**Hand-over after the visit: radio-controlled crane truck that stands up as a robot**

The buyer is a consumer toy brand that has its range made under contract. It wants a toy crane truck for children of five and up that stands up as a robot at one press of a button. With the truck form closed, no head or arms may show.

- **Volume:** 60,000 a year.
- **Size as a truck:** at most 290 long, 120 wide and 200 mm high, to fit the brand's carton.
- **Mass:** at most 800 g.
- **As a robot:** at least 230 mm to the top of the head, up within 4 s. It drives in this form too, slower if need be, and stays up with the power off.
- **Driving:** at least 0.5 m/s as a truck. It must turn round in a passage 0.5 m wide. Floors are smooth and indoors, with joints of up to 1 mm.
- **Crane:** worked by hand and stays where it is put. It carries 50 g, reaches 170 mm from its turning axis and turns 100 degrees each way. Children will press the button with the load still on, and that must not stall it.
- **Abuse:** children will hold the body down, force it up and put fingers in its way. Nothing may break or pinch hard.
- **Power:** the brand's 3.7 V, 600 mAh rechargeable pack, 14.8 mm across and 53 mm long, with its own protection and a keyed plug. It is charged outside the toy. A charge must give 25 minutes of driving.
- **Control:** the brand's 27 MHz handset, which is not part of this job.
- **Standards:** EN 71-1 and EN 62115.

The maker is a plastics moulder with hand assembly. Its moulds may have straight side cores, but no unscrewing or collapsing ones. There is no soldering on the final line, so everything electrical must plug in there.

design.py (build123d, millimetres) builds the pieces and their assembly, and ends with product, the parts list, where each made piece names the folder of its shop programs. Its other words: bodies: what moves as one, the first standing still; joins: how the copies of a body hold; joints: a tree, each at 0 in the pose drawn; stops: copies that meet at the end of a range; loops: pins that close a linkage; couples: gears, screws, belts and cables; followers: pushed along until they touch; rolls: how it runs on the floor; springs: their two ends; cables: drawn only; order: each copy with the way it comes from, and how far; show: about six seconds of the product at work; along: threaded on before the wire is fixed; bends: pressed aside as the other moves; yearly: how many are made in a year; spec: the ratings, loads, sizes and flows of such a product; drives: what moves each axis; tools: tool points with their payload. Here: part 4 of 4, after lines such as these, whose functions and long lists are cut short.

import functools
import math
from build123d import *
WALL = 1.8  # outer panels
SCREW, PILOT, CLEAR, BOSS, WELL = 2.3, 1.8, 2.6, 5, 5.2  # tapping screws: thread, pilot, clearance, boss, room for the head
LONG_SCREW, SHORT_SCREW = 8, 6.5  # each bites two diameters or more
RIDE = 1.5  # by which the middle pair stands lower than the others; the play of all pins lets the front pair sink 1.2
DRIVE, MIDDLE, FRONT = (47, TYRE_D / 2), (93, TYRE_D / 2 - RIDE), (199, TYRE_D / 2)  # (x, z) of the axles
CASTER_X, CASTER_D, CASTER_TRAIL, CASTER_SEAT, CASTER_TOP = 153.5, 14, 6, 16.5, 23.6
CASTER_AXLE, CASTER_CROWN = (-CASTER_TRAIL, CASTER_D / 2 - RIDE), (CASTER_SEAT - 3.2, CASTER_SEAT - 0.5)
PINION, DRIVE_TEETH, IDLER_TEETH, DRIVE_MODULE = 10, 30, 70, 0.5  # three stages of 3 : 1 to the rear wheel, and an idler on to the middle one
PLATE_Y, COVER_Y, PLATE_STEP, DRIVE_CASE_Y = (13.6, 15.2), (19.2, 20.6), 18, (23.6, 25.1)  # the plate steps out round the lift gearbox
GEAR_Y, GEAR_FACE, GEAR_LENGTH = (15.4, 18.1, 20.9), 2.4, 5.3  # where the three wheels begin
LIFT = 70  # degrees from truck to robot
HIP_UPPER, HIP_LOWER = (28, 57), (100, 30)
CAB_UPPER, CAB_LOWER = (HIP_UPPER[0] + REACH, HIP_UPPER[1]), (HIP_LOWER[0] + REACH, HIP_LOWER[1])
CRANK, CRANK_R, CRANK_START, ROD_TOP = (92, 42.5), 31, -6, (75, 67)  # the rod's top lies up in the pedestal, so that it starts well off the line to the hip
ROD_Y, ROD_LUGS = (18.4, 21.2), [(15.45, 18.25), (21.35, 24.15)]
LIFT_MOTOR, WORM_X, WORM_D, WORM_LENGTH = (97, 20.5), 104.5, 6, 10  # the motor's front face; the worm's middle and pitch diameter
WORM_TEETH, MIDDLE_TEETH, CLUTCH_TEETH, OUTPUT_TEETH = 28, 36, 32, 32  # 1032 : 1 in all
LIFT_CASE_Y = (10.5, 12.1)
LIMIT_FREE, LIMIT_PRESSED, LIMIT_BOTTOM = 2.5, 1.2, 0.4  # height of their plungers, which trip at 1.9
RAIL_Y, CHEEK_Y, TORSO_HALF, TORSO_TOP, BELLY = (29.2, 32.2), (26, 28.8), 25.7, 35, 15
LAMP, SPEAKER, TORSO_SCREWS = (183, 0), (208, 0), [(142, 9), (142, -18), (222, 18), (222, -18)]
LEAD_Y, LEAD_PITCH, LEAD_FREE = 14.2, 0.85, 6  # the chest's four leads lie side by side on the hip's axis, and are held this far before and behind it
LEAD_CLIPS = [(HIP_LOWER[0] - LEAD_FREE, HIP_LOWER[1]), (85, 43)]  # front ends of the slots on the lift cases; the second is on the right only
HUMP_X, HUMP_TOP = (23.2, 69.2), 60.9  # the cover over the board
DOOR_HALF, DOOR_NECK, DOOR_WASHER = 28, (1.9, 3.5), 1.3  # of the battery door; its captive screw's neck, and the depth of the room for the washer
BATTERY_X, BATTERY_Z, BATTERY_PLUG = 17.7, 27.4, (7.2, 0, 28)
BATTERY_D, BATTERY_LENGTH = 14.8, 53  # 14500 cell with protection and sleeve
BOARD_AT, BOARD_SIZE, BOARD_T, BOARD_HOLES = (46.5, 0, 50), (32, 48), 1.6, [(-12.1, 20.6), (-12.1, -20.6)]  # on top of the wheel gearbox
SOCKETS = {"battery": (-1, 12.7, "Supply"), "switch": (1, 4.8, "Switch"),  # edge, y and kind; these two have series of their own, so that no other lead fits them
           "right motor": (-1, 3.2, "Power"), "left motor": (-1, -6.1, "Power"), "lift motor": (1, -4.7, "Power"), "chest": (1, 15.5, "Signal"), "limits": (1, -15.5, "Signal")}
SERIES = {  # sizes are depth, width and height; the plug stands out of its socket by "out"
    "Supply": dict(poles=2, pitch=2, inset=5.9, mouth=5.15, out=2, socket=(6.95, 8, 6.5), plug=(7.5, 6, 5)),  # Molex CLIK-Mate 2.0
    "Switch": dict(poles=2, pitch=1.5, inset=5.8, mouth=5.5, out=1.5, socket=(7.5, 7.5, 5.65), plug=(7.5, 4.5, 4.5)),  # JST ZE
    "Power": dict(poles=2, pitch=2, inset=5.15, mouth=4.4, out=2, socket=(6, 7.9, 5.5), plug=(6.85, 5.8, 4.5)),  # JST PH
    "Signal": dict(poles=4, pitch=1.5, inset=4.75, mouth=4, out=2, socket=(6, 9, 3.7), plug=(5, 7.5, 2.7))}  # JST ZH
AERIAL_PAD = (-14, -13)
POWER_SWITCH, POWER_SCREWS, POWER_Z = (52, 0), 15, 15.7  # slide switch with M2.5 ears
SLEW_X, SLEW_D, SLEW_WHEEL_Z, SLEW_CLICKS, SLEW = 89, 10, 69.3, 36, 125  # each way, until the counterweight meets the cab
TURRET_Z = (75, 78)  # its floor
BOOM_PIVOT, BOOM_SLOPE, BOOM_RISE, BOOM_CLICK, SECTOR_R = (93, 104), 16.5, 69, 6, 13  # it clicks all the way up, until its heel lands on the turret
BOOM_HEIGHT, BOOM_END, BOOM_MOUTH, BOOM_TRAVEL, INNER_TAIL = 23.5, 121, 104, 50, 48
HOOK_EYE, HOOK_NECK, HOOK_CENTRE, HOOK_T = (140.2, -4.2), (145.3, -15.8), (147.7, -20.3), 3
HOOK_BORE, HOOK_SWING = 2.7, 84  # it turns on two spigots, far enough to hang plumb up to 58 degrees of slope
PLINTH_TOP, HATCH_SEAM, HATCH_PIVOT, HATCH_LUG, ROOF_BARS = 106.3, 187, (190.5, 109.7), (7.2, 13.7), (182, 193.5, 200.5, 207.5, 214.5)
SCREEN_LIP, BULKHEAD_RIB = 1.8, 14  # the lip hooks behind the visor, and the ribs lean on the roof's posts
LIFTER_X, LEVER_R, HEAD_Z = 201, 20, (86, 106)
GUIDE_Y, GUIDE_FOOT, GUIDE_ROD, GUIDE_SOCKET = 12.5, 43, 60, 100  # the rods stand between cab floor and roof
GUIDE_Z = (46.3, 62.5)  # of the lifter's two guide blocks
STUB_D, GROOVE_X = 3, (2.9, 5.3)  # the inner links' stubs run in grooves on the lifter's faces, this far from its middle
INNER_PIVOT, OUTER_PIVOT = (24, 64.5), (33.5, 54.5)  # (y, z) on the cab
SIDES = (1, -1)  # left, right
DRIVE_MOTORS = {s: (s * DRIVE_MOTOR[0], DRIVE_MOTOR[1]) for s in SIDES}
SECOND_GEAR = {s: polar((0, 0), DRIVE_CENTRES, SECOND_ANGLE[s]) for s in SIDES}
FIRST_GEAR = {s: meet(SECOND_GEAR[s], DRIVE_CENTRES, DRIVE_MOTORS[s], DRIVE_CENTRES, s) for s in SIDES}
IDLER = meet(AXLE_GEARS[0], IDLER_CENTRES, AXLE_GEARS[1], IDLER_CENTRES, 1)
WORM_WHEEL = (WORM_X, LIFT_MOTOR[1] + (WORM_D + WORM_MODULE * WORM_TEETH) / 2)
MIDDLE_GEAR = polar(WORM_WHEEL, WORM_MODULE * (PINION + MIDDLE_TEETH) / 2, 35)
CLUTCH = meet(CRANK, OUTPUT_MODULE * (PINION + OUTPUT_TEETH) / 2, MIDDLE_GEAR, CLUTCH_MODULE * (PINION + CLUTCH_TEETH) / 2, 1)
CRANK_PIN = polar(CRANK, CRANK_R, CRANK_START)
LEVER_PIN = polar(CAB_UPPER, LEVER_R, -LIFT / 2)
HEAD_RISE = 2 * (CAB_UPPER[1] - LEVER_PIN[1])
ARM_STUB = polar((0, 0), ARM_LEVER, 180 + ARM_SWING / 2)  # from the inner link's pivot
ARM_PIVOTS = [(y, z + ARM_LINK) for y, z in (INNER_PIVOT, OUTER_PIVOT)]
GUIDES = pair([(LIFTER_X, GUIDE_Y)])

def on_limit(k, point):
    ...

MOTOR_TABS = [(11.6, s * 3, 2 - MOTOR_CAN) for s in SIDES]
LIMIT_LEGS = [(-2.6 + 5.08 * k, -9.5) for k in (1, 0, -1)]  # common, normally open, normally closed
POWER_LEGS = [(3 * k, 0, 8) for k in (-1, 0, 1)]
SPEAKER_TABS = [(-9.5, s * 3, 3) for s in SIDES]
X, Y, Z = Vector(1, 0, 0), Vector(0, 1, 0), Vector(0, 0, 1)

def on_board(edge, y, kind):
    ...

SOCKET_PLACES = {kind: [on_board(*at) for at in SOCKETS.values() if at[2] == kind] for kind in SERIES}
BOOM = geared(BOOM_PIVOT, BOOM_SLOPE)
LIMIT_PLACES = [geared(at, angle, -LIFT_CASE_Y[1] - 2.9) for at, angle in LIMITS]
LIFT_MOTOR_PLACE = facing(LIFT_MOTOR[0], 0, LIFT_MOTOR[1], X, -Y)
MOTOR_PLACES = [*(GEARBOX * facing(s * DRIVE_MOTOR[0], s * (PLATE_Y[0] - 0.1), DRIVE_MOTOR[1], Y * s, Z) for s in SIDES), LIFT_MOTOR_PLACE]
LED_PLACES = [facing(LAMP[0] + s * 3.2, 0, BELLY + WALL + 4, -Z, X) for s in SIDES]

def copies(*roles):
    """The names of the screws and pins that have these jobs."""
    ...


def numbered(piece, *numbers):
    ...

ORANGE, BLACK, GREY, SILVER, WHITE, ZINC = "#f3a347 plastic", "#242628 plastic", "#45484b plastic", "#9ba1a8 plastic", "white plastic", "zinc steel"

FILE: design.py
MADE = [
    ("ABS", ORANGE, ["Chassis", "Rear body", "Deck", "Upper link", "Turret shell", "Left boom half", "Right boom half", "Inner boom half", "Roof", "Hatch", "Cab front", "Left door", "Right door"]),
    ("ABS", BLACK, ["Fender tread", "Tail box", "Battery door", "Left drive case", "Right drive case", "Left motor plate", "Right motor plate", "Left lift case", "Right lift case",
                    "Torso", "Torso back", "Pedestal", "Turret floor", "Engine cover", "Cab frame", "Windscreen", "Grille", "Bumper", "Left fender", "Right fender"]),
    ("ABS", GREY, ["Left head half", "Right head half"]),
    ("ABS", SILVER, ["Rear rim", "Middle rim", "Front rim", "Robot head"]),
    ("PA6", GREY, ["Hook"]),
    ("PC", BLACK, ["Mirror"]),
    ("PC", "#f0262e plastic", ["Beacon"]),
    ("PC", "#7c1522 plastic", ["Bumper lens"]),
    ("PC", "clear", ["Chest lens"]),
    ("TPE", "black rubber", ["Rear tyre", "Front tyre"]),
    ("acetal (POM)", WHITE, ["Motor pinion", "Drive gear", "Axle gear", "Worm wheel", "Middle gear", "Clutch wheel", "Output gear", "Click leaf"]),
    ("acetal (POM)", BLACK, ["Caster fork", "Crank", "Rod", "Lifter", "Inner arm link", "Outer arm link"]),
    ("PA6", WHITE, ["Idler", "Worm", "Clutch pinion", "Slew wheel", "Caster wheel"]),
    ("cold-heading steel C10C", ZINC, ["Hinge pin", "Long pin", "King pin", "Link pin", "Idle axle", "Drive axle"]),
    ("spring steel", "steel", ["Clutch spring", "Lifter spring"]),
    ("FR4", "green plastic", ["Board"]),
]
MOTOR = "brushed DC motor, 130 size with knurled shaft, 3.7 V 1.1 W, 8000 rpm at 1.3 mN m and 0.5 A, stall 1.5 A, with 100 nF across its tabs"
LIMIT = "long-stroke micro switch, 12.8 x 5.8 x 6.5, trips at 0.6 of 2.1 mm, 12 V 0.1 A"
SLIDE = "slide switch, ears 15 apart, 6 V 3 A"
pieces = {name: {"folder": name.lower().replace(" ", "_"), "material": material, "finish": finish} for material, finish, names in MADE for name in names}
pieces["Click leaf"]["flexible"] = True
pieces.update({
    "Long screw": {"bought": f"TAPPING {SCREW}x{LONG_SCREW}"},
    "Short screw": {"bought": f"TAPPING {SCREW}x{SHORT_SCREW}"},
    "Door screw": {"bought": "captive pan head screw M2.5 x 8, with a neck of 1.9", "finish": ZINC, "material": "steel", "grams": 0.45,
                   "threads": [{"male": True, "d": 2.5, "pitch": 0.45, "from": [0, 0, -DOOR_NECK[1]], "to": [0, 0, -8]}]},
    "Retaining washer": {"bought": "nylon retaining washer for M2.5 captive screws, 2 x 4.5 x 0.5", "finish": WHITE, "material": "PA6", "grams": 0.01, "flexible": True},
    "Hook washer": {"bought": "EPDM foam washer 2.5 x 5 x 1", "finish": "black rubber", "material": "foam", "grams": 0.01},
    "Insert": {"bought": "INSERT M2.5x4"},
    "Washer": {"bought": "ISO7089 M3"},
    "Gear shaft": {"bought": "ISO2338 2x12"},
    "Lift shaft": {"bought": "ISO2338 2x22"},
    "Clutch shaft": {"bought": "ISO2338 2.5x24"},
    "Guide rod": {"bought": f"ISO2338 2.5x{GUIDE_ROD}"},
    # The grooves of these three pins raise ridges that bite into the plastic; they are drawn smooth
    "Caster pin": {"bought": "grooved pin ISO 8745, 2 x 10", "finish": ZINC, "material": "steel", "grams": 0.25},
    "Hatch pin": {"bought": "grooved pin ISO 8742, 2 x 16", "finish": ZINC, "material": "steel", "grams": 0.4},
    "Lever pin": {"bought": "grooved pin ISO 8745, 2.5 x 14", "finish": ZINC, "material": "steel", "grams": 0.55},
    "Motor": {"bought": MOTOR, "finish": ZINC, "material": "steel", "grams": 16},
    "Motor shaft": {"bought": MOTOR, "finish": ZINC, "material": "steel", "grams": 0.9},
    "Limit switch": {"bought": LIMIT, "finish": BLACK, "material": "PBT-GF30", "grams": 0.5},
    "Limit plunger": {"bought": LIMIT, "finish": WHITE, "material": "acetal (POM)", "grams": 0.02},
    "Power switch": {"bought": SLIDE, "finish": ZINC, "material": "steel", "grams": 1},
    "Power knob": {"bought": SLIDE, "finish": BLACK, "material": "PA6", "grams": 0.1},
    "Battery": {"bought": "Li-ion battery pack 14500, 3.7 V 600 mAh, with a protection circuit that reads its own thermistor", "finish": "blue plastic", "material": "cell", "grams": 22},
    "Battery plug": {"bought": "keyed 2-pole plug, wire to wire, 3 A", "finish": WHITE, "material": "PA6", "grams": 0.25},
    "Battery socket": {"bought": "keyed 2-pole socket, wire to wire, 3 A", "finish": WHITE, "material": "PA6", "grams": 0.35},
    "Supply socket": {"bought": "Molex CLIK-Mate socket 502494-0270, 3 A", "finish": WHITE, "material": "PA6", "grams": 0.35},
    "Supply plug": {"bought": "Molex CLIK-Mate plug 502439-0200, 3 A", "finish": WHITE, "material": "PA6", "grams": 0.15},
    "Switch socket": {"bought": "JST ZE socket SM02B-ZESS-TB, 2 A", "finish": WHITE, "material": "PA6", "grams": 0.25},
    "Switch plug": {"bought": "JST ZE plug ZER-02V-S, 2 A", "finish": WHITE, "material": "PA6", "grams": 0.1},
    "Power socket": {"bought": "JST PH socket S2B-PH-SM4-TB, 2 A", "finish": WHITE, "material": "PA6", "grams": 0.25},
    "Power plug": {"bought": "JST PH plug PHR-2, 2 A", "finish": WHITE, "material": "PA6", "grams": 0.12},
    "Signal socket": {"bought": "JST ZH socket S4B-ZR-SM4A-TF, 1 A", "finish": WHITE, "material": "PA6", "grams": 0.2},
    "Signal plug": {"bought": "JST ZH plug ZHR-4, 1 A", "finish": WHITE, "material": "PA6", "grams": 0.1},
    "Speaker": {"bought": "speaker 27 mm, 32 ohm 0.25 W", "finish": BLACK, "material": "steel", "grams": 5},
    "LED": {"bought": "blue LED 3 mm, 3 V 20 mA", "finish": "clear", "material": "epoxy", "grams": 0.1},
})

HANDS = [("left", 1, 1), ("right", -1, 2)]  # name, side, number of the copy
bodies = {
    "base": ["Chassis-1"],
    "power knob": ["Power knob-1"],
    "caster": ["Caster fork-1", "Caster pin-1", "King pin-1"],
    "caster wheel": ["Caster wheel-1"],
    "worm": ["Motor shaft-3", "Worm-1"],
    "worm wheel": ["Worm wheel-1"],
    "middle gear": ["Middle gear-1"],
    "clutch": ["Clutch wheel-1", "Clutch pinion-1", "Clutch spring-1", "Washer-1"],  # wheel and pinion slip on each other when overloaded
    "crank": ["Output gear-1", "Crank-1", "Washer-2", *copies("crank", "crank pin")],
    "rod": ["Rod-1"],
    "truck plunger": ["Limit plunger-1"],
    "robot plunger": ["Limit plunger-2"],
    "back": ["Upper link-1", "Lever pin-1", "Deck-1", "Pedestal-1", "Click leaf-1", *copies("rod pin", "deck")],
    "torso": ["Torso-1", "Torso back-1", "Chest lens-1", "LED-1", "LED-2", "Speaker-1", *copies("torso", "lower hip pin", "lower cab pin")],
    "cab": ["Cab frame-1", "Roof-1", "Hatch pin-1", "Windscreen-1", "Cab front-1", "Grille-1", "Bumper-1", *(c for p in ("Beacon", "Bumper lens", "Guide rod", "Lifter spring") for c in numbered(p, 1, 2)),
            *copies("upper cab pin", "roof", "beacons", "bumper", "cab front", "windscreen")],
    "head": ["Lifter-1", "Robot head-1", *copies("head")],
    "hatch": ["Hatch-1"],
    "turret": ["Turret floor-1", "Turret shell-1", "Engine cover-1", "Slew wheel-1", "Click leaf-2", "Click leaf-3", *copies("slew", "turret")],
    "boom": ["Left boom half-1", "Right boom half-1", "Click leaf-4", *copies("boom", "boom pin")],
    "inner boom": ["Inner boom half-1", "Inner boom half-2", "Left head half-1", "Right head half-1", "Hook washer-1", *copies("boom head")],
    "hook": ["Hook-1"],
}


def standing(x, y, z):
    """A point of the truck, as it stands on the floor."""
    return [x, y, z + RIDE]


def hinge(name, on, moves, at, y=0, **more):
    """A hinge across the truck; a positive turn lifts what lies ahead of it."""
    return {"name": name, "type": "hinge", "on": on, "moves": moves, "at": standing(at[0], y, at[1]), "axis": [0, -1, 0], **more}


def slide(name, on, moves, at, axis, travel, **more):
    return {"name": name, "type": "slide", "on": on, "moves": moves, "at": standing(*at), "axis": list(axis), "range": travel, **more}


def mesh(follows, drive, ratio, *between):
    return {"follows": follows, "drive": drive, "ratio": ratio, "between": list(between)}


def in_boom(u, v):
    return list((BOOM * Pos(u, 0, v)).position)


joints = [
    hinge("lift", "base", "back", HIP_UPPER, range=[0, LIFT]),
    hinge("hip", "base", "torso", HIP_LOWER),
    hinge("cab pivot", "back", "cab", CAB_UPPER),
    hinge("crank", "base", "crank", CRANK),
    hinge("rod", "crank", "rod", CRANK_PIN, ROD_Y[0]),
    hinge("clutch", "base", "clutch", CLUTCH),
    hinge("middle gear", "base", "middle gear", MIDDLE_GEAR),
    hinge("worm wheel", "base", "worm wheel", WORM_WHEEL),
    hinge("worm", "base", "worm", LIFT_MOTOR, axis=[1, 0, 0]),
    slide("head", "cab", "head", (LIFTER_X, GUIDE_Y, sum(GUIDE_Z) / 2), Z, [0, HEAD_RISE]),
    hinge("hatch", "cab", "hatch", HATCH_PIVOT, HATCH_LUG[0], range=[0, 68]),
    {"name": "slew", "type": "hinge", "on": "back", "moves": "turret", "at": standing(SLEW_X, 0, TURRET_Z[0]), "axis": [0, 0, 1], "range": [-SLEW, SLEW], "holds_by": ["Click leaf-1", "Slew wheel-1"]},
    hinge("boom lift", "turret", "boom", BOOM_PIVOT, range=[0, BOOM_RISE], holds_by=["Click leaf-2", "Left boom half-1"]),  # with its twin on the right half: 0.4 N m
    slide("boom slide", "boom", "inner boom", in_boom(BOOM_MOUTH, BOOM_HEIGHT / 2), Plane(BOOM).x_dir, [0, BOOM_TRAVEL], holds_by=["Click leaf-4", "Inner boom half-1"]),
    hinge("hook", "inner boom", "hook", in_boom(*HOOK_EYE)[::2], range=[-HOOK_SWING, 0], holds_by=["Hook washer-1", "Hook-1"]),
    {"name": "caster", "type": "hinge", "on": "base", "moves": "caster", "at": standing(CASTER_X, 0, CASTER_SEAT), "axis": [0, 0, 1]},
    hinge("caster wheel", "caster", "caster wheel", (CASTER_X + CASTER_AXLE[0], CASTER_AXLE[1])),
    slide("power", "base", "power knob", (*POWER_SWITCH, POWER_Z), -X, [0, 3], holds_by=["Power switch-1", "Power knob-1"]),
    *(slide(name, "base", name, place.position, Plane(place).z_dir, [round(end - out, 1) for end in (LIMIT_BOTTOM, LIMIT_FREE)])
      for name, place, out in zip(("truck plunger", "robot plunger"), LIMIT_PLACES, (LIMIT_PRESSED, LIMIT_FREE))),
]
loops = [
    {"between": ["torso", "cab"], "at": standing(CAB_LOWER[0], 0, CAB_LOWER[1]), "axis": [0, 1, 0]},
    {"between": ["rod", "back"], "at": standing(ROD_TOP[0], ROD_Y[0], ROD_TOP[1]), "axis": [0, 1, 0]},
    # The pin runs along the lifter's straight sole. There is no lower flank: the two springs keep the sole on the pin until a finger holds it up
    {"between": ["head", "back"], "at": standing(LEVER_PIN[0], 0, LEVER_PIN[1]), "axis": [0, 1, 0], "type": "slot", "along": [1, 0, 0]},
]
couples = [
    mesh("clutch", "crank", -OUTPUT_TEETH / PINION, "Clutch pinion-1", "Output gear-1"),
    mesh("middle gear", "clutch", -CLUTCH_TEETH / PINION, "Middle gear-1", "Clutch wheel-1"),
    mesh("worm wheel", "middle gear", -MIDDLE_TEETH / PINION, "Worm wheel-1", "Middle gear-1"),
    mesh("worm", "worm wheel", -WORM_TEETH, "Worm-1", "Worm wheel-1"),
]
BOARD_SOCKETS = [f"{kind} socket-{k + 1}" for kind, places in SOCKET_PLACES.items() for k in range(len(places))]
PRESSED = {  # pins, axles and motor shafts are knurled or grooved; the smooth shafts are also shut in at both ends
    "Rear body-1": copies("upper hip pin"), "Caster fork-1": ["Caster pin-1", "King pin-1"],
    "Tail box-1": ["Insert-1"],  # it is pressed in hot
    "Right lift case-1": [*numbered("Lift shaft", 1, 2), "Clutch shaft-1"], "Motor shaft-3": ["Worm-1"],
    "Crank-1": copies("crank pin"), "Upper link-1": ["Lever pin-1", *copies("rod pin")],
    "Torso-1": copies("lower hip pin", "lower cab pin"),
    "Cab frame-1": [*numbered("Guide rod", 1, 2), *copies("upper cab pin")], "Roof-1": ["Hatch pin-1"],
    "Left boom half-1": copies("boom pin"), "Right boom half-1": copies("boom pin"),
    "Battery socket-1": ["Battery plug-1"], **{socket: [socket.replace("socket", "plug")] for socket in BOARD_SOCKETS},
}
CEMENTED = {
    "Rear body-1": numbered("Fender tread", 1, 2), "Torso-1": ["Chest lens-1"], "Bumper-1": numbered("Bumper lens", 1, 2), "Left door-1": ["Mirror-1"], "Right door-1": ["Mirror-2"],
    "Turret shell-1": ["Engine cover-1"], "Inner boom half-1": ["Inner boom half-2"],
    "Right lift case-1": numbered("Limit switch", 1, 2), "Chest lens-1": numbered("LED", 1, 2),  # these with cyanoacrylate, the mouldings with solvent
}
for hand, s, k in HANDS:
    side, stage = hand.capitalize(), -DRIVE_TEETH / PINION
    geared_at = lambda at: (DRIVE[0] + at[0], DRIVE[1] + at[1])
    bodies |= {
        f"{hand} rear wheel": [f"{p}-{k}" for p in ("Rear tyre", "Rear rim", "Drive axle", "Axle gear")],
        f"{hand} idler": [f"Idler-{k}"],
        f"{hand} second gear": [f"Drive gear-{k + 2}"],
        f"{hand} first gear": [f"Drive gear-{k}"],
        f"{hand} rotor": [f"Motor shaft-{k}", f"Motor pinion-{k}"],
        f"{hand} middle wheel": [f"Middle rim-{k}", *(f"{p}-{k + 2}" for p in ("Rear tyre", "Drive axle", "Axle gear"))],
        f"{hand} inner link": [f"Inner arm link-{k}", *copies(f"{hand} inner cab pin", f"{hand} inner arm pin")],
        f"{hand} outer link": [f"Outer arm link-{k}", *copies(f"{hand} outer cab pin", f"{hand} outer arm pin")],
        f"{hand} arm": [f"{side} fender-1", f"{side} door-1", f"Mirror-{k}", *copies(f"{hand} door")],
        f"{hand} front wheel": [f"Front tyre-{k}", f"Front rim-{k}", f"Idle axle-{k}"],
    }
    shoulder = lambda name, on, moves, at: {"name": name, "type": "hinge", "on": on, "moves": moves, "at": standing(LIFTER_X, s * at[0], at[1]), "axis": [-s, 0, 0]}
    joints += [
        *(hinge(f"{hand} {name}", "base", f"{hand} {name}", at, s * y) for name, at, y in (
            ("middle wheel", MIDDLE, DRIVE_CASE_Y[1]), ("idler", geared_at(IDLER), GEAR_Y[2]), ("rear wheel", DRIVE, DRIVE_CASE_Y[1]),
            ("second gear", geared_at(SECOND_GEAR[s]), GEAR_Y[1]), ("first gear", geared_at(FIRST_GEAR[s]), GEAR_Y[0]), ("rotor", geared_at(DRIVE_MOTORS[s]), GEAR_Y[0]))),
        shoulder(f"{hand} shoulder", "cab", f"{hand} inner link", INNER_PIVOT),
        shoulder(f"{hand} outer link", "cab", f"{hand} outer link", OUTER_PIVOT),
        shoulder(f"{hand} arm", f"{hand} inner link", f"{hand} arm", ARM_PIVOTS[0]),
        hinge(f"{hand} front wheel", f"{hand} arm", f"{hand} front wheel", FRONT, s * 32),
    ]
    loops += [
        {"between": [f"{hand} outer link", f"{hand} arm"], "at": standing(LIFTER_X, s * ARM_PIVOTS[1][0], ARM_PIVOTS[1][1]), "axis": [1, 0, 0]},
        {"between": ["head", f"{hand} inner link"], "at": standing(LIFTER_X - s * sum(GROOVE_X) / 2, s * (INNER_PIVOT[0] + ARM_STUB[0]), INNER_PIVOT[1] + ARM_STUB[1]), "axis": [1, 0, 0], "type": "slot", "along": [0, 1, 0]},
    ]
    couples += [
        mesh(f"{hand} idler", f"{hand} middle wheel", -DRIVE_TEETH / IDLER_TEETH, f"Idler-{k}", f"Axle gear-{k + 2}"),
        mesh(f"{hand} rear wheel", f"{hand} idler", -IDLER_TEETH / DRIVE_TEETH, f"Axle gear-{k}", f"Idler-{k}"),
        mesh(f"{hand} second gear", f"{hand} rear wheel", stage, f"Drive gear-{k + 2}", f"Axle gear-{k}"),
        mesh(f"{hand} first gear", f"{hand} second gear", stage, f"Drive gear-{k}", f"Drive gear-{k + 2}"),
        mesh(f"{hand} rotor", f"{hand} first gear", stage, f"Motor pinion-{k}", f"Drive gear-{k}"),
    ]
    PRESSED |= {
        f"{side} drive case-1": numbered("Gear shaft", k, k + 2), f"Motor shaft-{k}": [f"Motor pinion-{k}"], **{f"Axle gear-{n}": [f"Drive axle-{n}"] for n in (k, k + 2)},
        f"Rear rim-{k}": [f"Drive axle-{k}"], f"Middle rim-{k}": [f"Drive axle-{k + 2}"], f"Front rim-{k}": [f"Idle axle-{k}"],
        **{bodies[f"{hand} {link} link"][0]: bodies[f"{hand} {link} link"][1:] for link in ("inner", "outer")},
    }


# ---------------------------------------------------------------- the order of assembly
def put(names, way=None, travel=40):
    step = {"put": [names] if isinstance(names, str) else names}
    return step | {"from": list(way), "travel": travel} if way else step


def threaded(names, *moves):
    return {"put": [names] if isinstance(names, str) else names, "path": [list(move) for move in moves]}


def group(name, first, *steps):
    return {"group": name, "steps": [put(first), *steps]}


def paired(role, travel=30):
    """A pin from each side."""
    return [put(name, Y * s, travel) for name, s in zip(copies(role), SIDES)]


# Service: one captive screw frees the cell, whose plug follows it out of the bay on its spare lead. The tail box's two screws and the body's four
# let the rear body swing up off the board, which stays on the wheel gearbox; the torso's lid and the crane come off with the robot standing.
order = []
for hand, s, k in HANDS:
    out, side = Y * s, hand.capitalize()
    order += [
        group(f"{hand} motor", f"{side} motor plate-1", put([f"Motor-{k}", f"Motor shaft-{k}"], -out), put(f"Motor pinion-{k}", out)),
        group(f"{hand} gearbox", f"{side} drive case-1", put(numbered("Gear shaft", k, k + 2), -out), put(numbered("Axle gear", k, k + 2), -out), put(f"Idler-{k}", -out),
              put(f"Drive gear-{k + 2}", -out), put(f"Drive gear-{k}", -out), put(f"@{hand} motor", -out), put(copies(f"{hand} plate"), -out), put(numbered("Drive axle", k, k + 2), -out, 50)),
        *(group(f"{hand} {name} wheel", f"{name.capitalize()} rim-{k}", put(tyre_copy, -out))  # the tyre is stretched over its rim
          for name, tyre_copy in (("rear", f"Rear tyre-{k}"), ("middle", f"Rear tyre-{k + 2}"), ("front", f"Front tyre-{k}"))),
        group(f"{hand} arm", f"{side} fender-1", put(f"{side} door-1", out), put(copies(f"{hand} door"), -out), put(f"Mirror-{k}", out), put(f"Idle axle-{k}", -out), put(f"@{hand} front wheel", out)),
    ]
order += [
    group("board", "Board-1", put(BOARD_SOCKETS, Z)),
    group("wheel gearbox", "@left gearbox", put("@right gearbox", -Y, 50), put(copies("drive case"), Y), put("@board", Z), put(copies("board"), Z),
          *(put(f"@{hand} rear wheel", Y * s) for hand, s, _ in HANDS)),  # against an anvil between the axles' heads
    group("lift motor", ["Motor-3", "Motor shaft-3"], put("Worm-1", X)),
    group("lift gearbox", "Right lift case-1", put([*numbered("Lift shaft", 1, 2), "Clutch shaft-1"], Y), put("Output gear-1", Y), put("Clutch pinion-1", Y), put("Clutch wheel-1", Y),
          put("Worm wheel-1", Y), put("@lift motor", Y), put("Middle gear-1", Y),
          put("Clutch spring-1", Y), put("Washer-1", Y), put("Left lift case-1", Y), put(copies("lift case"), Y), put("Crank-1", Y), put("Washer-2", Y), put(copies("crank"), Y),
          *(put([f"Limit switch-{k}", f"Limit plunger-{k}"], -Y) for k in (1, 2))),
    group("caster", "Caster fork-1", put("Caster wheel-1", -Z), put("Caster pin-1", Y)),
    group("lamp", "Chest lens-1", put(numbered("LED", 1, 2), Z)),
    group("torso", "Torso-1", put("@lamp", Z), put("Speaker-1", Z), put("Torso back-1", Z), put(copies("torso"), Z)),
    group("inner boom", "Inner boom half-1", put("Inner boom half-2", -Y), put("Left head half-1", Y), put("Hook washer-1", -Y), put("Hook-1", -Y), put("Right head half-1", -Y), put(copies("boom head"), -Y)),
    group("boom", "Left boom half-1", put("Click leaf-4", -Y), put("@inner boom", -Y), put("Right boom half-1", -Y), put(copies("boom"), -Y)),
    group("crane", "Turret floor-1", put("Click leaf-2", Z), put("Click leaf-3", Z), put("Turret shell-1", Z, 60), put(copies("turret"), -Z), put("Engine cover-1", Z), put("@boom", Z, 60), put(copies("boom pin"), Y, 60),
          put("Pedestal-1", -Z), put("Slew wheel-1", -Z), put(copies("slew"), -Z), put("Click leaf-1", -Z), put("Deck-1", -Z)),
    group("upper link", "Upper link-1", put("Lever pin-1", Y), put("Rod-1", -Z), put(copies("rod pin"), Y)),
    group("back", "Rear body-1", put(numbered("Fender tread", 1, 2), Z), put("@upper link", Z), *paired("upper hip pin"),
          put("@crane", Z), put(copies("deck"), -Z, 60)),
    group("head", "Lifter-1", put("Robot head-1", X), put(copies("head"), -X)),
    group("roof", "Roof-1", put("Hatch-1", Z), put("Hatch pin-1", Y, 70), put(numbered("Beacon", 1, 2), Z), put(copies("beacons"), -Z)),
    group("cab", "Cab frame-1", put(numbered("Guide rod", 1, 2), Z, 70),
          put("@head", Z, 70), *(put(f"Inner arm link-{k}", Y * s) for _, s, k in HANDS), put(numbered("Outer arm link", 1, 2), Z, 60),
          put(copies(*(f"{hand} {link} cab pin" for hand in ("left", "right") for link in ("inner", "outer"))), X, 60),
          put(numbered("Lifter spring", 1, 2), Z, 50), put("@roof", Z), put(copies("roof"), -Z, 70)),  # the springs stand on their rods, and the roof compresses them
    group("front", "Bumper-1", put(numbered("Bumper lens", 1, 2), X), put("Cab front-1", X), put("Grille-1", X), put("Windscreen-1", X), put(copies("cab front", "windscreen"), -X)),
    put("Chassis-1"),
    put(["Power switch-1", "Power knob-1"], Z), put(copies("power switch"), Z),
    put("@caster", -Z), put("King pin-1", Z),
    put("@wheel gearbox", Z, 50), put("@lift gearbox", Z, 50), put(copies("drive feet", "lift feet"), -Z),
    threaded("@torso", Z * 2, X * 30, Z * 50), *paired("lower hip pin"),
    *(put(f"@{hand} middle wheel", Y * s) for hand, s, _ in HANDS),  # against anvils that come up through the chassis' floor
    *(put(socket.replace("socket", "plug"), X * edge, 10) for socket, (edge, _, _) in zip(BOARD_SOCKETS, SOCKETS.values())),  # with the board in the open
    put("@back", Z, 70), put(copies("body"), -Z, 50), put(copies("crank pin"), Y),
    put("@cab", X, 110), *paired("upper cab pin"), *paired("lower cab pin"),
    *(put(f"@{hand} arm", Y * s) for hand, s, _ in HANDS),
    put(copies(*(f"{hand} {link} arm pin" for hand in ("left", "right") for link in ("inner", "outer"))), X, 70),
    threaded("@front", Z * -(SCREEN_LIP + 0.1), X * 40), put(copies("bumper"), -Z),
    group("tail", "Tail box-1", put("Insert-1", -Z)), put("@tail", -Z), put(copies("tail box"), -Z),
    group("battery plug", "Battery socket-1", put("Battery plug-1", -Y)), threaded("@battery plug", X * (BATTERY_X - BATTERY_PLUG[0]), Z * -30), put("Battery-1", -Z),
    put("Retaining washer-1", -Z), threaded("Battery door-1", Y * 2.5, Z * -30), put("Door screw-1", -Z),  # the thread passes the washer, which closes on the screw's neck
]

# ---------------------------------------------------------------- wiring
# VBAT: 3.7 V from the protected 14500 cell (600 mAh, 3 A), through the battery plug, J1 (3 A), a 2 A PTC fuse and the power switch on J2 (2 A), which stops everything.
# The ATtiny1626 runs on VBAT. VRX: 3.5 V 1 mA from VBAT through an RC filter, for the 27.145 MHz receiver (aerial wire on J8), whose coil is tuned on the line.
# Left, right and lift motor: 0.5 A running, each from a DRV8833 bridge that chops at 0.9 A, through J3, J4 and J5 and a pair of AWG 26 leads.
# The lift runs only while the wheels stand, and sound is muted while both wheels are at their limit: VBAT carries 1.85 A at most.
# The controller reads each bridge's current. It cuts off a wheel that has been at its limit for 1 s. When the lift takes 0.15 A more than its
# free lowering does, it stands the robot up again. It stops the lift 0.15 s after a limit switch trips, or after 4 s.
# The wheels are ramped at 1.2 m/s2, and coast when the signal is lost. Unless the truck's limit switch is pressed they run at half speed:
# 0.3 m/s would lift the robot's weight 4.6 mm, and going over the heel takes 13.
# Limit switches: two inputs with pull-ups, J7, AWG 28. Speaker (32 ohm, 0.12 A, on the fourth bridge) and both LEDs (10 mA, on a pin): J6, AWG 28 through the hip's axis.
# Each lead has a keyed plug at the board, of one series each for supply, switch, motors and signals, and is soldered and sleeved at its far end.
# The cell is charged outside the toy, on a USB lead with the charger in its plug.
# The sleeves, that lead and the handset are left out
POWER_WIRE, MOTOR_WIRE, SIGNAL_WIRE, BEND = 1, 0.9, 0.8, 3.6  # diameters, and the radius of bends in diameters
POLES = ("red rubber", "black rubber")

def lead(d, finish, *corners):
    """A wire that runs straight from corner to corner and is bent round each; a corner that names no body lies on the base."""
    on = [c[3] if len(c) > 3 else "base" for c in corners]
    points = [Vector(*c[:3]) for c in corners]
    ways = [(b - a).normalized() for a, b in zip(points, points[1:])]
    through = [(on[0], points[0], ways[0])]
    for body, p, come, go in zip(on[1:], points[1:], ways, ways[1:]):
        reach = BEND * d * math.tan(math.radians(come.get_angle(go)) / 2)
        through += [(body, p - come * reach, come), (body, p + go * reach, go)]
    through.append((on[-1], points[-1], ways[-1]))
    spaced = [b for a, b in zip([None, *through], through) if a is None or (b[1] - a[1]).length > 0.4]
    return {"d": d, "finish": finish, "through": [[body, [round(c, 2) for c in standing(*p)], [round(c, 3) for c in way]] for body, p, way in spaced]}


def pole(name, k):
    """Where wire k leaves its plug on the board."""
    size = SERIES[SOCKETS[name][2]]
    x, y, z = terminal(on_board(*SOCKETS[name]), (size["mouth"] + size["out"] - 0.3, 0, size["socket"][2] / 2))
    return x, y + size["pitch"] * (k - (size["poles"] - 1) / 2), z


def dropped(name, k, x, z):
    """Out of the socket, and down to that height."""
    start = pole(name, k)
    return start, (x, *start[1:]), (x, start[1], z)


def terminal(place, at):
    return tuple((place * Pos(*at)).position)


cables, SHAFT_X, REAR_X, OVER_CELL = [], 67.1, 25.9, 35.75  # the wires drop between the two gearboxes, and behind the chassis
SPARE_Y, SPARE_Z = -14, 43.1  # the battery's lead has a loop of 50 mm to spare
for k, finish in enumerate(POLES):
    s, (plug_x, _, plug_z), rear_finish = 2 * k - 1, BATTERY_PLUG, POLES[1 - k]  # sockets on the rear edge have pin 1 on the left
    x, y, z, loop = plug_x - 0.65 * s, pole("battery", k)[1], BATTERY_Z + 0.65 * s, REAR_X - 1.2 * (1 - k)
    cables += [
        lead(POWER_WIRE, rear_finish, (BATTERY_X, -BATTERY_LENGTH / 2 + 0.3, z), (BATTERY_X, -29.95, z), (x, -29.95, z), (x, -21, z), (x, -13, plug_z + 4.4), (x, -7.4, plug_z + 4.4)),
        lead(POWER_WIRE, rear_finish, *dropped("battery", k, REAR_X - 0.3 * (1 - k), SPARE_Z)[:2], (loop, y, SPARE_Z), (loop, SPARE_Y, SPARE_Z), (loop, SPARE_Y, OVER_CELL), (loop, y, OVER_CELL),
             (13, y, OVER_CELL), (x, y, plug_z + 4.4), (x, 7.4, plug_z + 4.4)),
    ]
    (x, _, z), y = terminal(Pos(*POWER_SWITCH, POWER_Z - 0.9), POWER_LEGS[1 - k]), pole("switch", k)[1]
    cables.append(lead(POWER_WIRE, "red rubber", *dropped("switch", k, SHAFT_X, z), (x + y - 0.8, y, z), (x, 0.8, z)))
    x, y, z = terminal(LIFT_MOTOR_PLACE, MOTOR_TABS[1 - k])
    cables.append(lead(MOTOR_WIRE, finish, *dropped("lift motor", k, SHAFT_X, z), (SHAFT_X, -17, z), (x, -17, z), (x, y + 0.2, z)))
    for name, place in (("left motor", MOTOR_PLACES[0]), ("right motor", MOTOR_PLACES[1])):
        (x, y, z), lane = terminal(place, MOTOR_TABS[1 - k]), pole(name, k)[1]
        cables.append(lead(MOTOR_WIRE, rear_finish, *dropped(name, k, REAR_X, z + 1), (x - abs(y - lane) + 0.5, lane, z + 1), (x, y, z + 0.2)))
    legs, beside = -LIFT_CASE_Y[1] - 2.9, -LIFT_CASE_Y[1] - 6.4
    (x, z), (clip_x, clip_z), lane = on_limit(0, LIMIT_LEGS[k]), LEAD_CLIPS[0], -LEAD_Y - LEAD_PITCH * (3 - k)
    cables.append(lead(SIGNAL_WIRE, finish, *dropped("limits", k, SHAFT_X, clip_z), (clip_x - 14, pole("limits", k)[1], clip_z), (clip_x - 8, lane, clip_z), (clip_x + 2.5, lane, clip_z),
                       (clip_x + 8, beside, 23 - k), (x - 4.5, beside, 23 - k), (x, beside, z + 0.5), (x, legs - 0.2, z + 0.5)))
    (x, z), (clip_x, clip_z), lane = on_limit(1, LIMIT_LEGS[k]), LEAD_CLIPS[1], -LEAD_Y - LEAD_PITCH * (1 - k)
    cables.append(lead(SIGNAL_WIRE, finish, *dropped("limits", k + 2, SHAFT_X, clip_z), (clip_x - 12, pole("limits", k + 2)[1], clip_z), (clip_x - 7, lane, clip_z), (clip_x + 2.5, lane, clip_z), (x + 0.3, legs, z - 0.1)))
    (x, _, z), (rear_x, _, _) = (terminal(place, (s * 1.25, 0, -3)) for place in LED_PLACES)  # the LEDs lie in parallel
    cables.append(lead(SIGNAL_WIRE, finish, *((u, s * v, z, "torso") for u, v in ((rear_x, 0.2), (rear_x, 3.2), (x, 3.2), (x, 0.2)))))
CHEST_TERMINALS = [*(terminal(LED_PLACES[1], (-s * 1.25, 0, -3.8)) for s in SIDES), *(terminal(Pos(*SPEAKER, BELLY + WALL), (u - v / 6, v, w)) for u, v, w in SPEAKER_TABS)]
for k, (x, y, z) in enumerate(CHEST_TERMINALS):
    lane, (hip, height) = LEAD_Y + LEAD_PITCH * k, HIP_LOWER
    cables.append(lead(SIGNAL_WIRE, POLES[k % 2], *dropped("chest", k, SHAFT_X, height), (hip - 22, pole("chest", k)[1], height), (hip - 14, lane, height), (hip - LEAD_FREE, lane, height),
                       (hip + LEAD_FREE, lane, height, "torso"), (x, lane, height, "torso"), (x, y, height, "torso"), (x, y, z, "torso")))
aerial_x, ceiling = BOARD_AT[0] + AERIAL_PAD[0], HUMP_TOP - 2.4
cables.append(lead(SIGNAL_WIRE, "white rubber", (aerial_x, AERIAL_PAD[1], BOARD_AT[2] + BOARD_T), (aerial_x, AERIAL_PAD[1], ceiling), (aerial_x, -19, ceiling), (38, -25, ceiling), (65, -25, ceiling), (65, 25, ceiling),
                   (43, 25, ceiling), (36, 21, ceiling), (27.5, 21, ceiling), (27.5, -16, ceiling)))

product = {
    "name": "TITAN radio-controlled transforming crane truck",
    "yearly": 60000,
    "pieces": pieces,
    "bodies": bodies,
    "joins": [[holder, name, how] for how, table in (("press", PRESSED), ("glue", CEMENTED), ("solder", {"Board-1": BOARD_SOCKETS})) for holder, names in table.items() for name in names] + [["Battery socket-1", "Tail box-1", "rests"]],
    "joints": joints,
    "stops": [
        {"joint": "lift", "at": 0, "between": ["Torso-1", "Chassis-1"]},
        {"joint": "lift", "at": LIFT, "between": ["Deck-1", "Rear body-1"]},  # the limit switch ends the stroke, and these meet 2 degrees on
        {"joint": "boom lift", "at": BOOM_RISE, "between": ["Left boom half-1", "Turret shell-1"]},
    ],
    "loops": loops,
    "couples": couples,
    "springs": [{"copy": f"Lifter spring-{k + 1}", "from": ["head", standing(*at, GUIDE_Z[1])], "to": ["cab", standing(*at, GUIDE_SOCKET)]} for k, at in enumerate(GUIDES)],
    "followers": [
        {"joint": "hatch", "between": ["Hatch-1", "Robot head-1"], "toward": -1},
        {"joint": "truck plunger", "between": ["Limit plunger-1", "Torso-1"], "toward": 1},
        {"joint": "robot plunger", "between": ["Limit plunger-2", "Torso-1"], "toward": 1},
    ],
    "bends": [["Click leaf-1", "Slew wheel-1"], ["Click leaf-2", "Left boom half-1"], ["Click leaf-3", "Right boom half-1"], ["Click leaf-4", "Inner boom half-1"]],
    # On a flat floor the truck runs on the middle pair and the caster, and the robot on all four driven wheels; the front pair turns when it touches
    "rolls": {"along": [1, 0, 0], "wheels": [*([f"{hand} {name} wheel", f"{kind} tyre-{k + n}"] for name, kind, n in (("middle", "Rear", 2), ("rear", "Rear", 0), ("front", "Front", 0)) for hand, _, k in HANDS),
                                             ["caster wheel", "Caster wheel-1"]]},
    "drives": [
        *({"joint": f"{hand} middle wheel", "by": [f"Motor-{k}", f"Motor shaft-{k}"], "rated": 0.023, "peak": 0.042, "speed": 1780} for hand, _, k in HANDS),  # the peak is at the driver's 0.9 A
        {"joint": "lift", "by": ["Motor-3", "Motor shaft-3"], "rated": 0.6, "peak": 0.85, "speed": 28},  # at the linkage's weakest; the clutch sets the peak
    ],
    "tools": [{"on": "Hook-1", "at": standing(*in_boom(*HOOK_CENTRE)), "payload_kg": 0.05}],
    "cables": cables,
    "order": order,
    "show": [
        {"move": {"roll": 200}, "seconds": 1},
        {"move": {"boom lift": 30, "boom slide": BOOM_TRAVEL, "slew": 110, "hook": -72}, "seconds": 1.5},
        {"move": {"boom lift": 0, "boom slide": 0, "slew": 0, "hook": 0}, "seconds": 1},
        {"move": {"lift": LIFT}, "seconds": 2},
        {"light": True, "move": {"roll": 100}, "seconds": 1},
    ],
    "spec": {"size": [260, 107, 172], "grams": 620, "volts": 3.7},
}
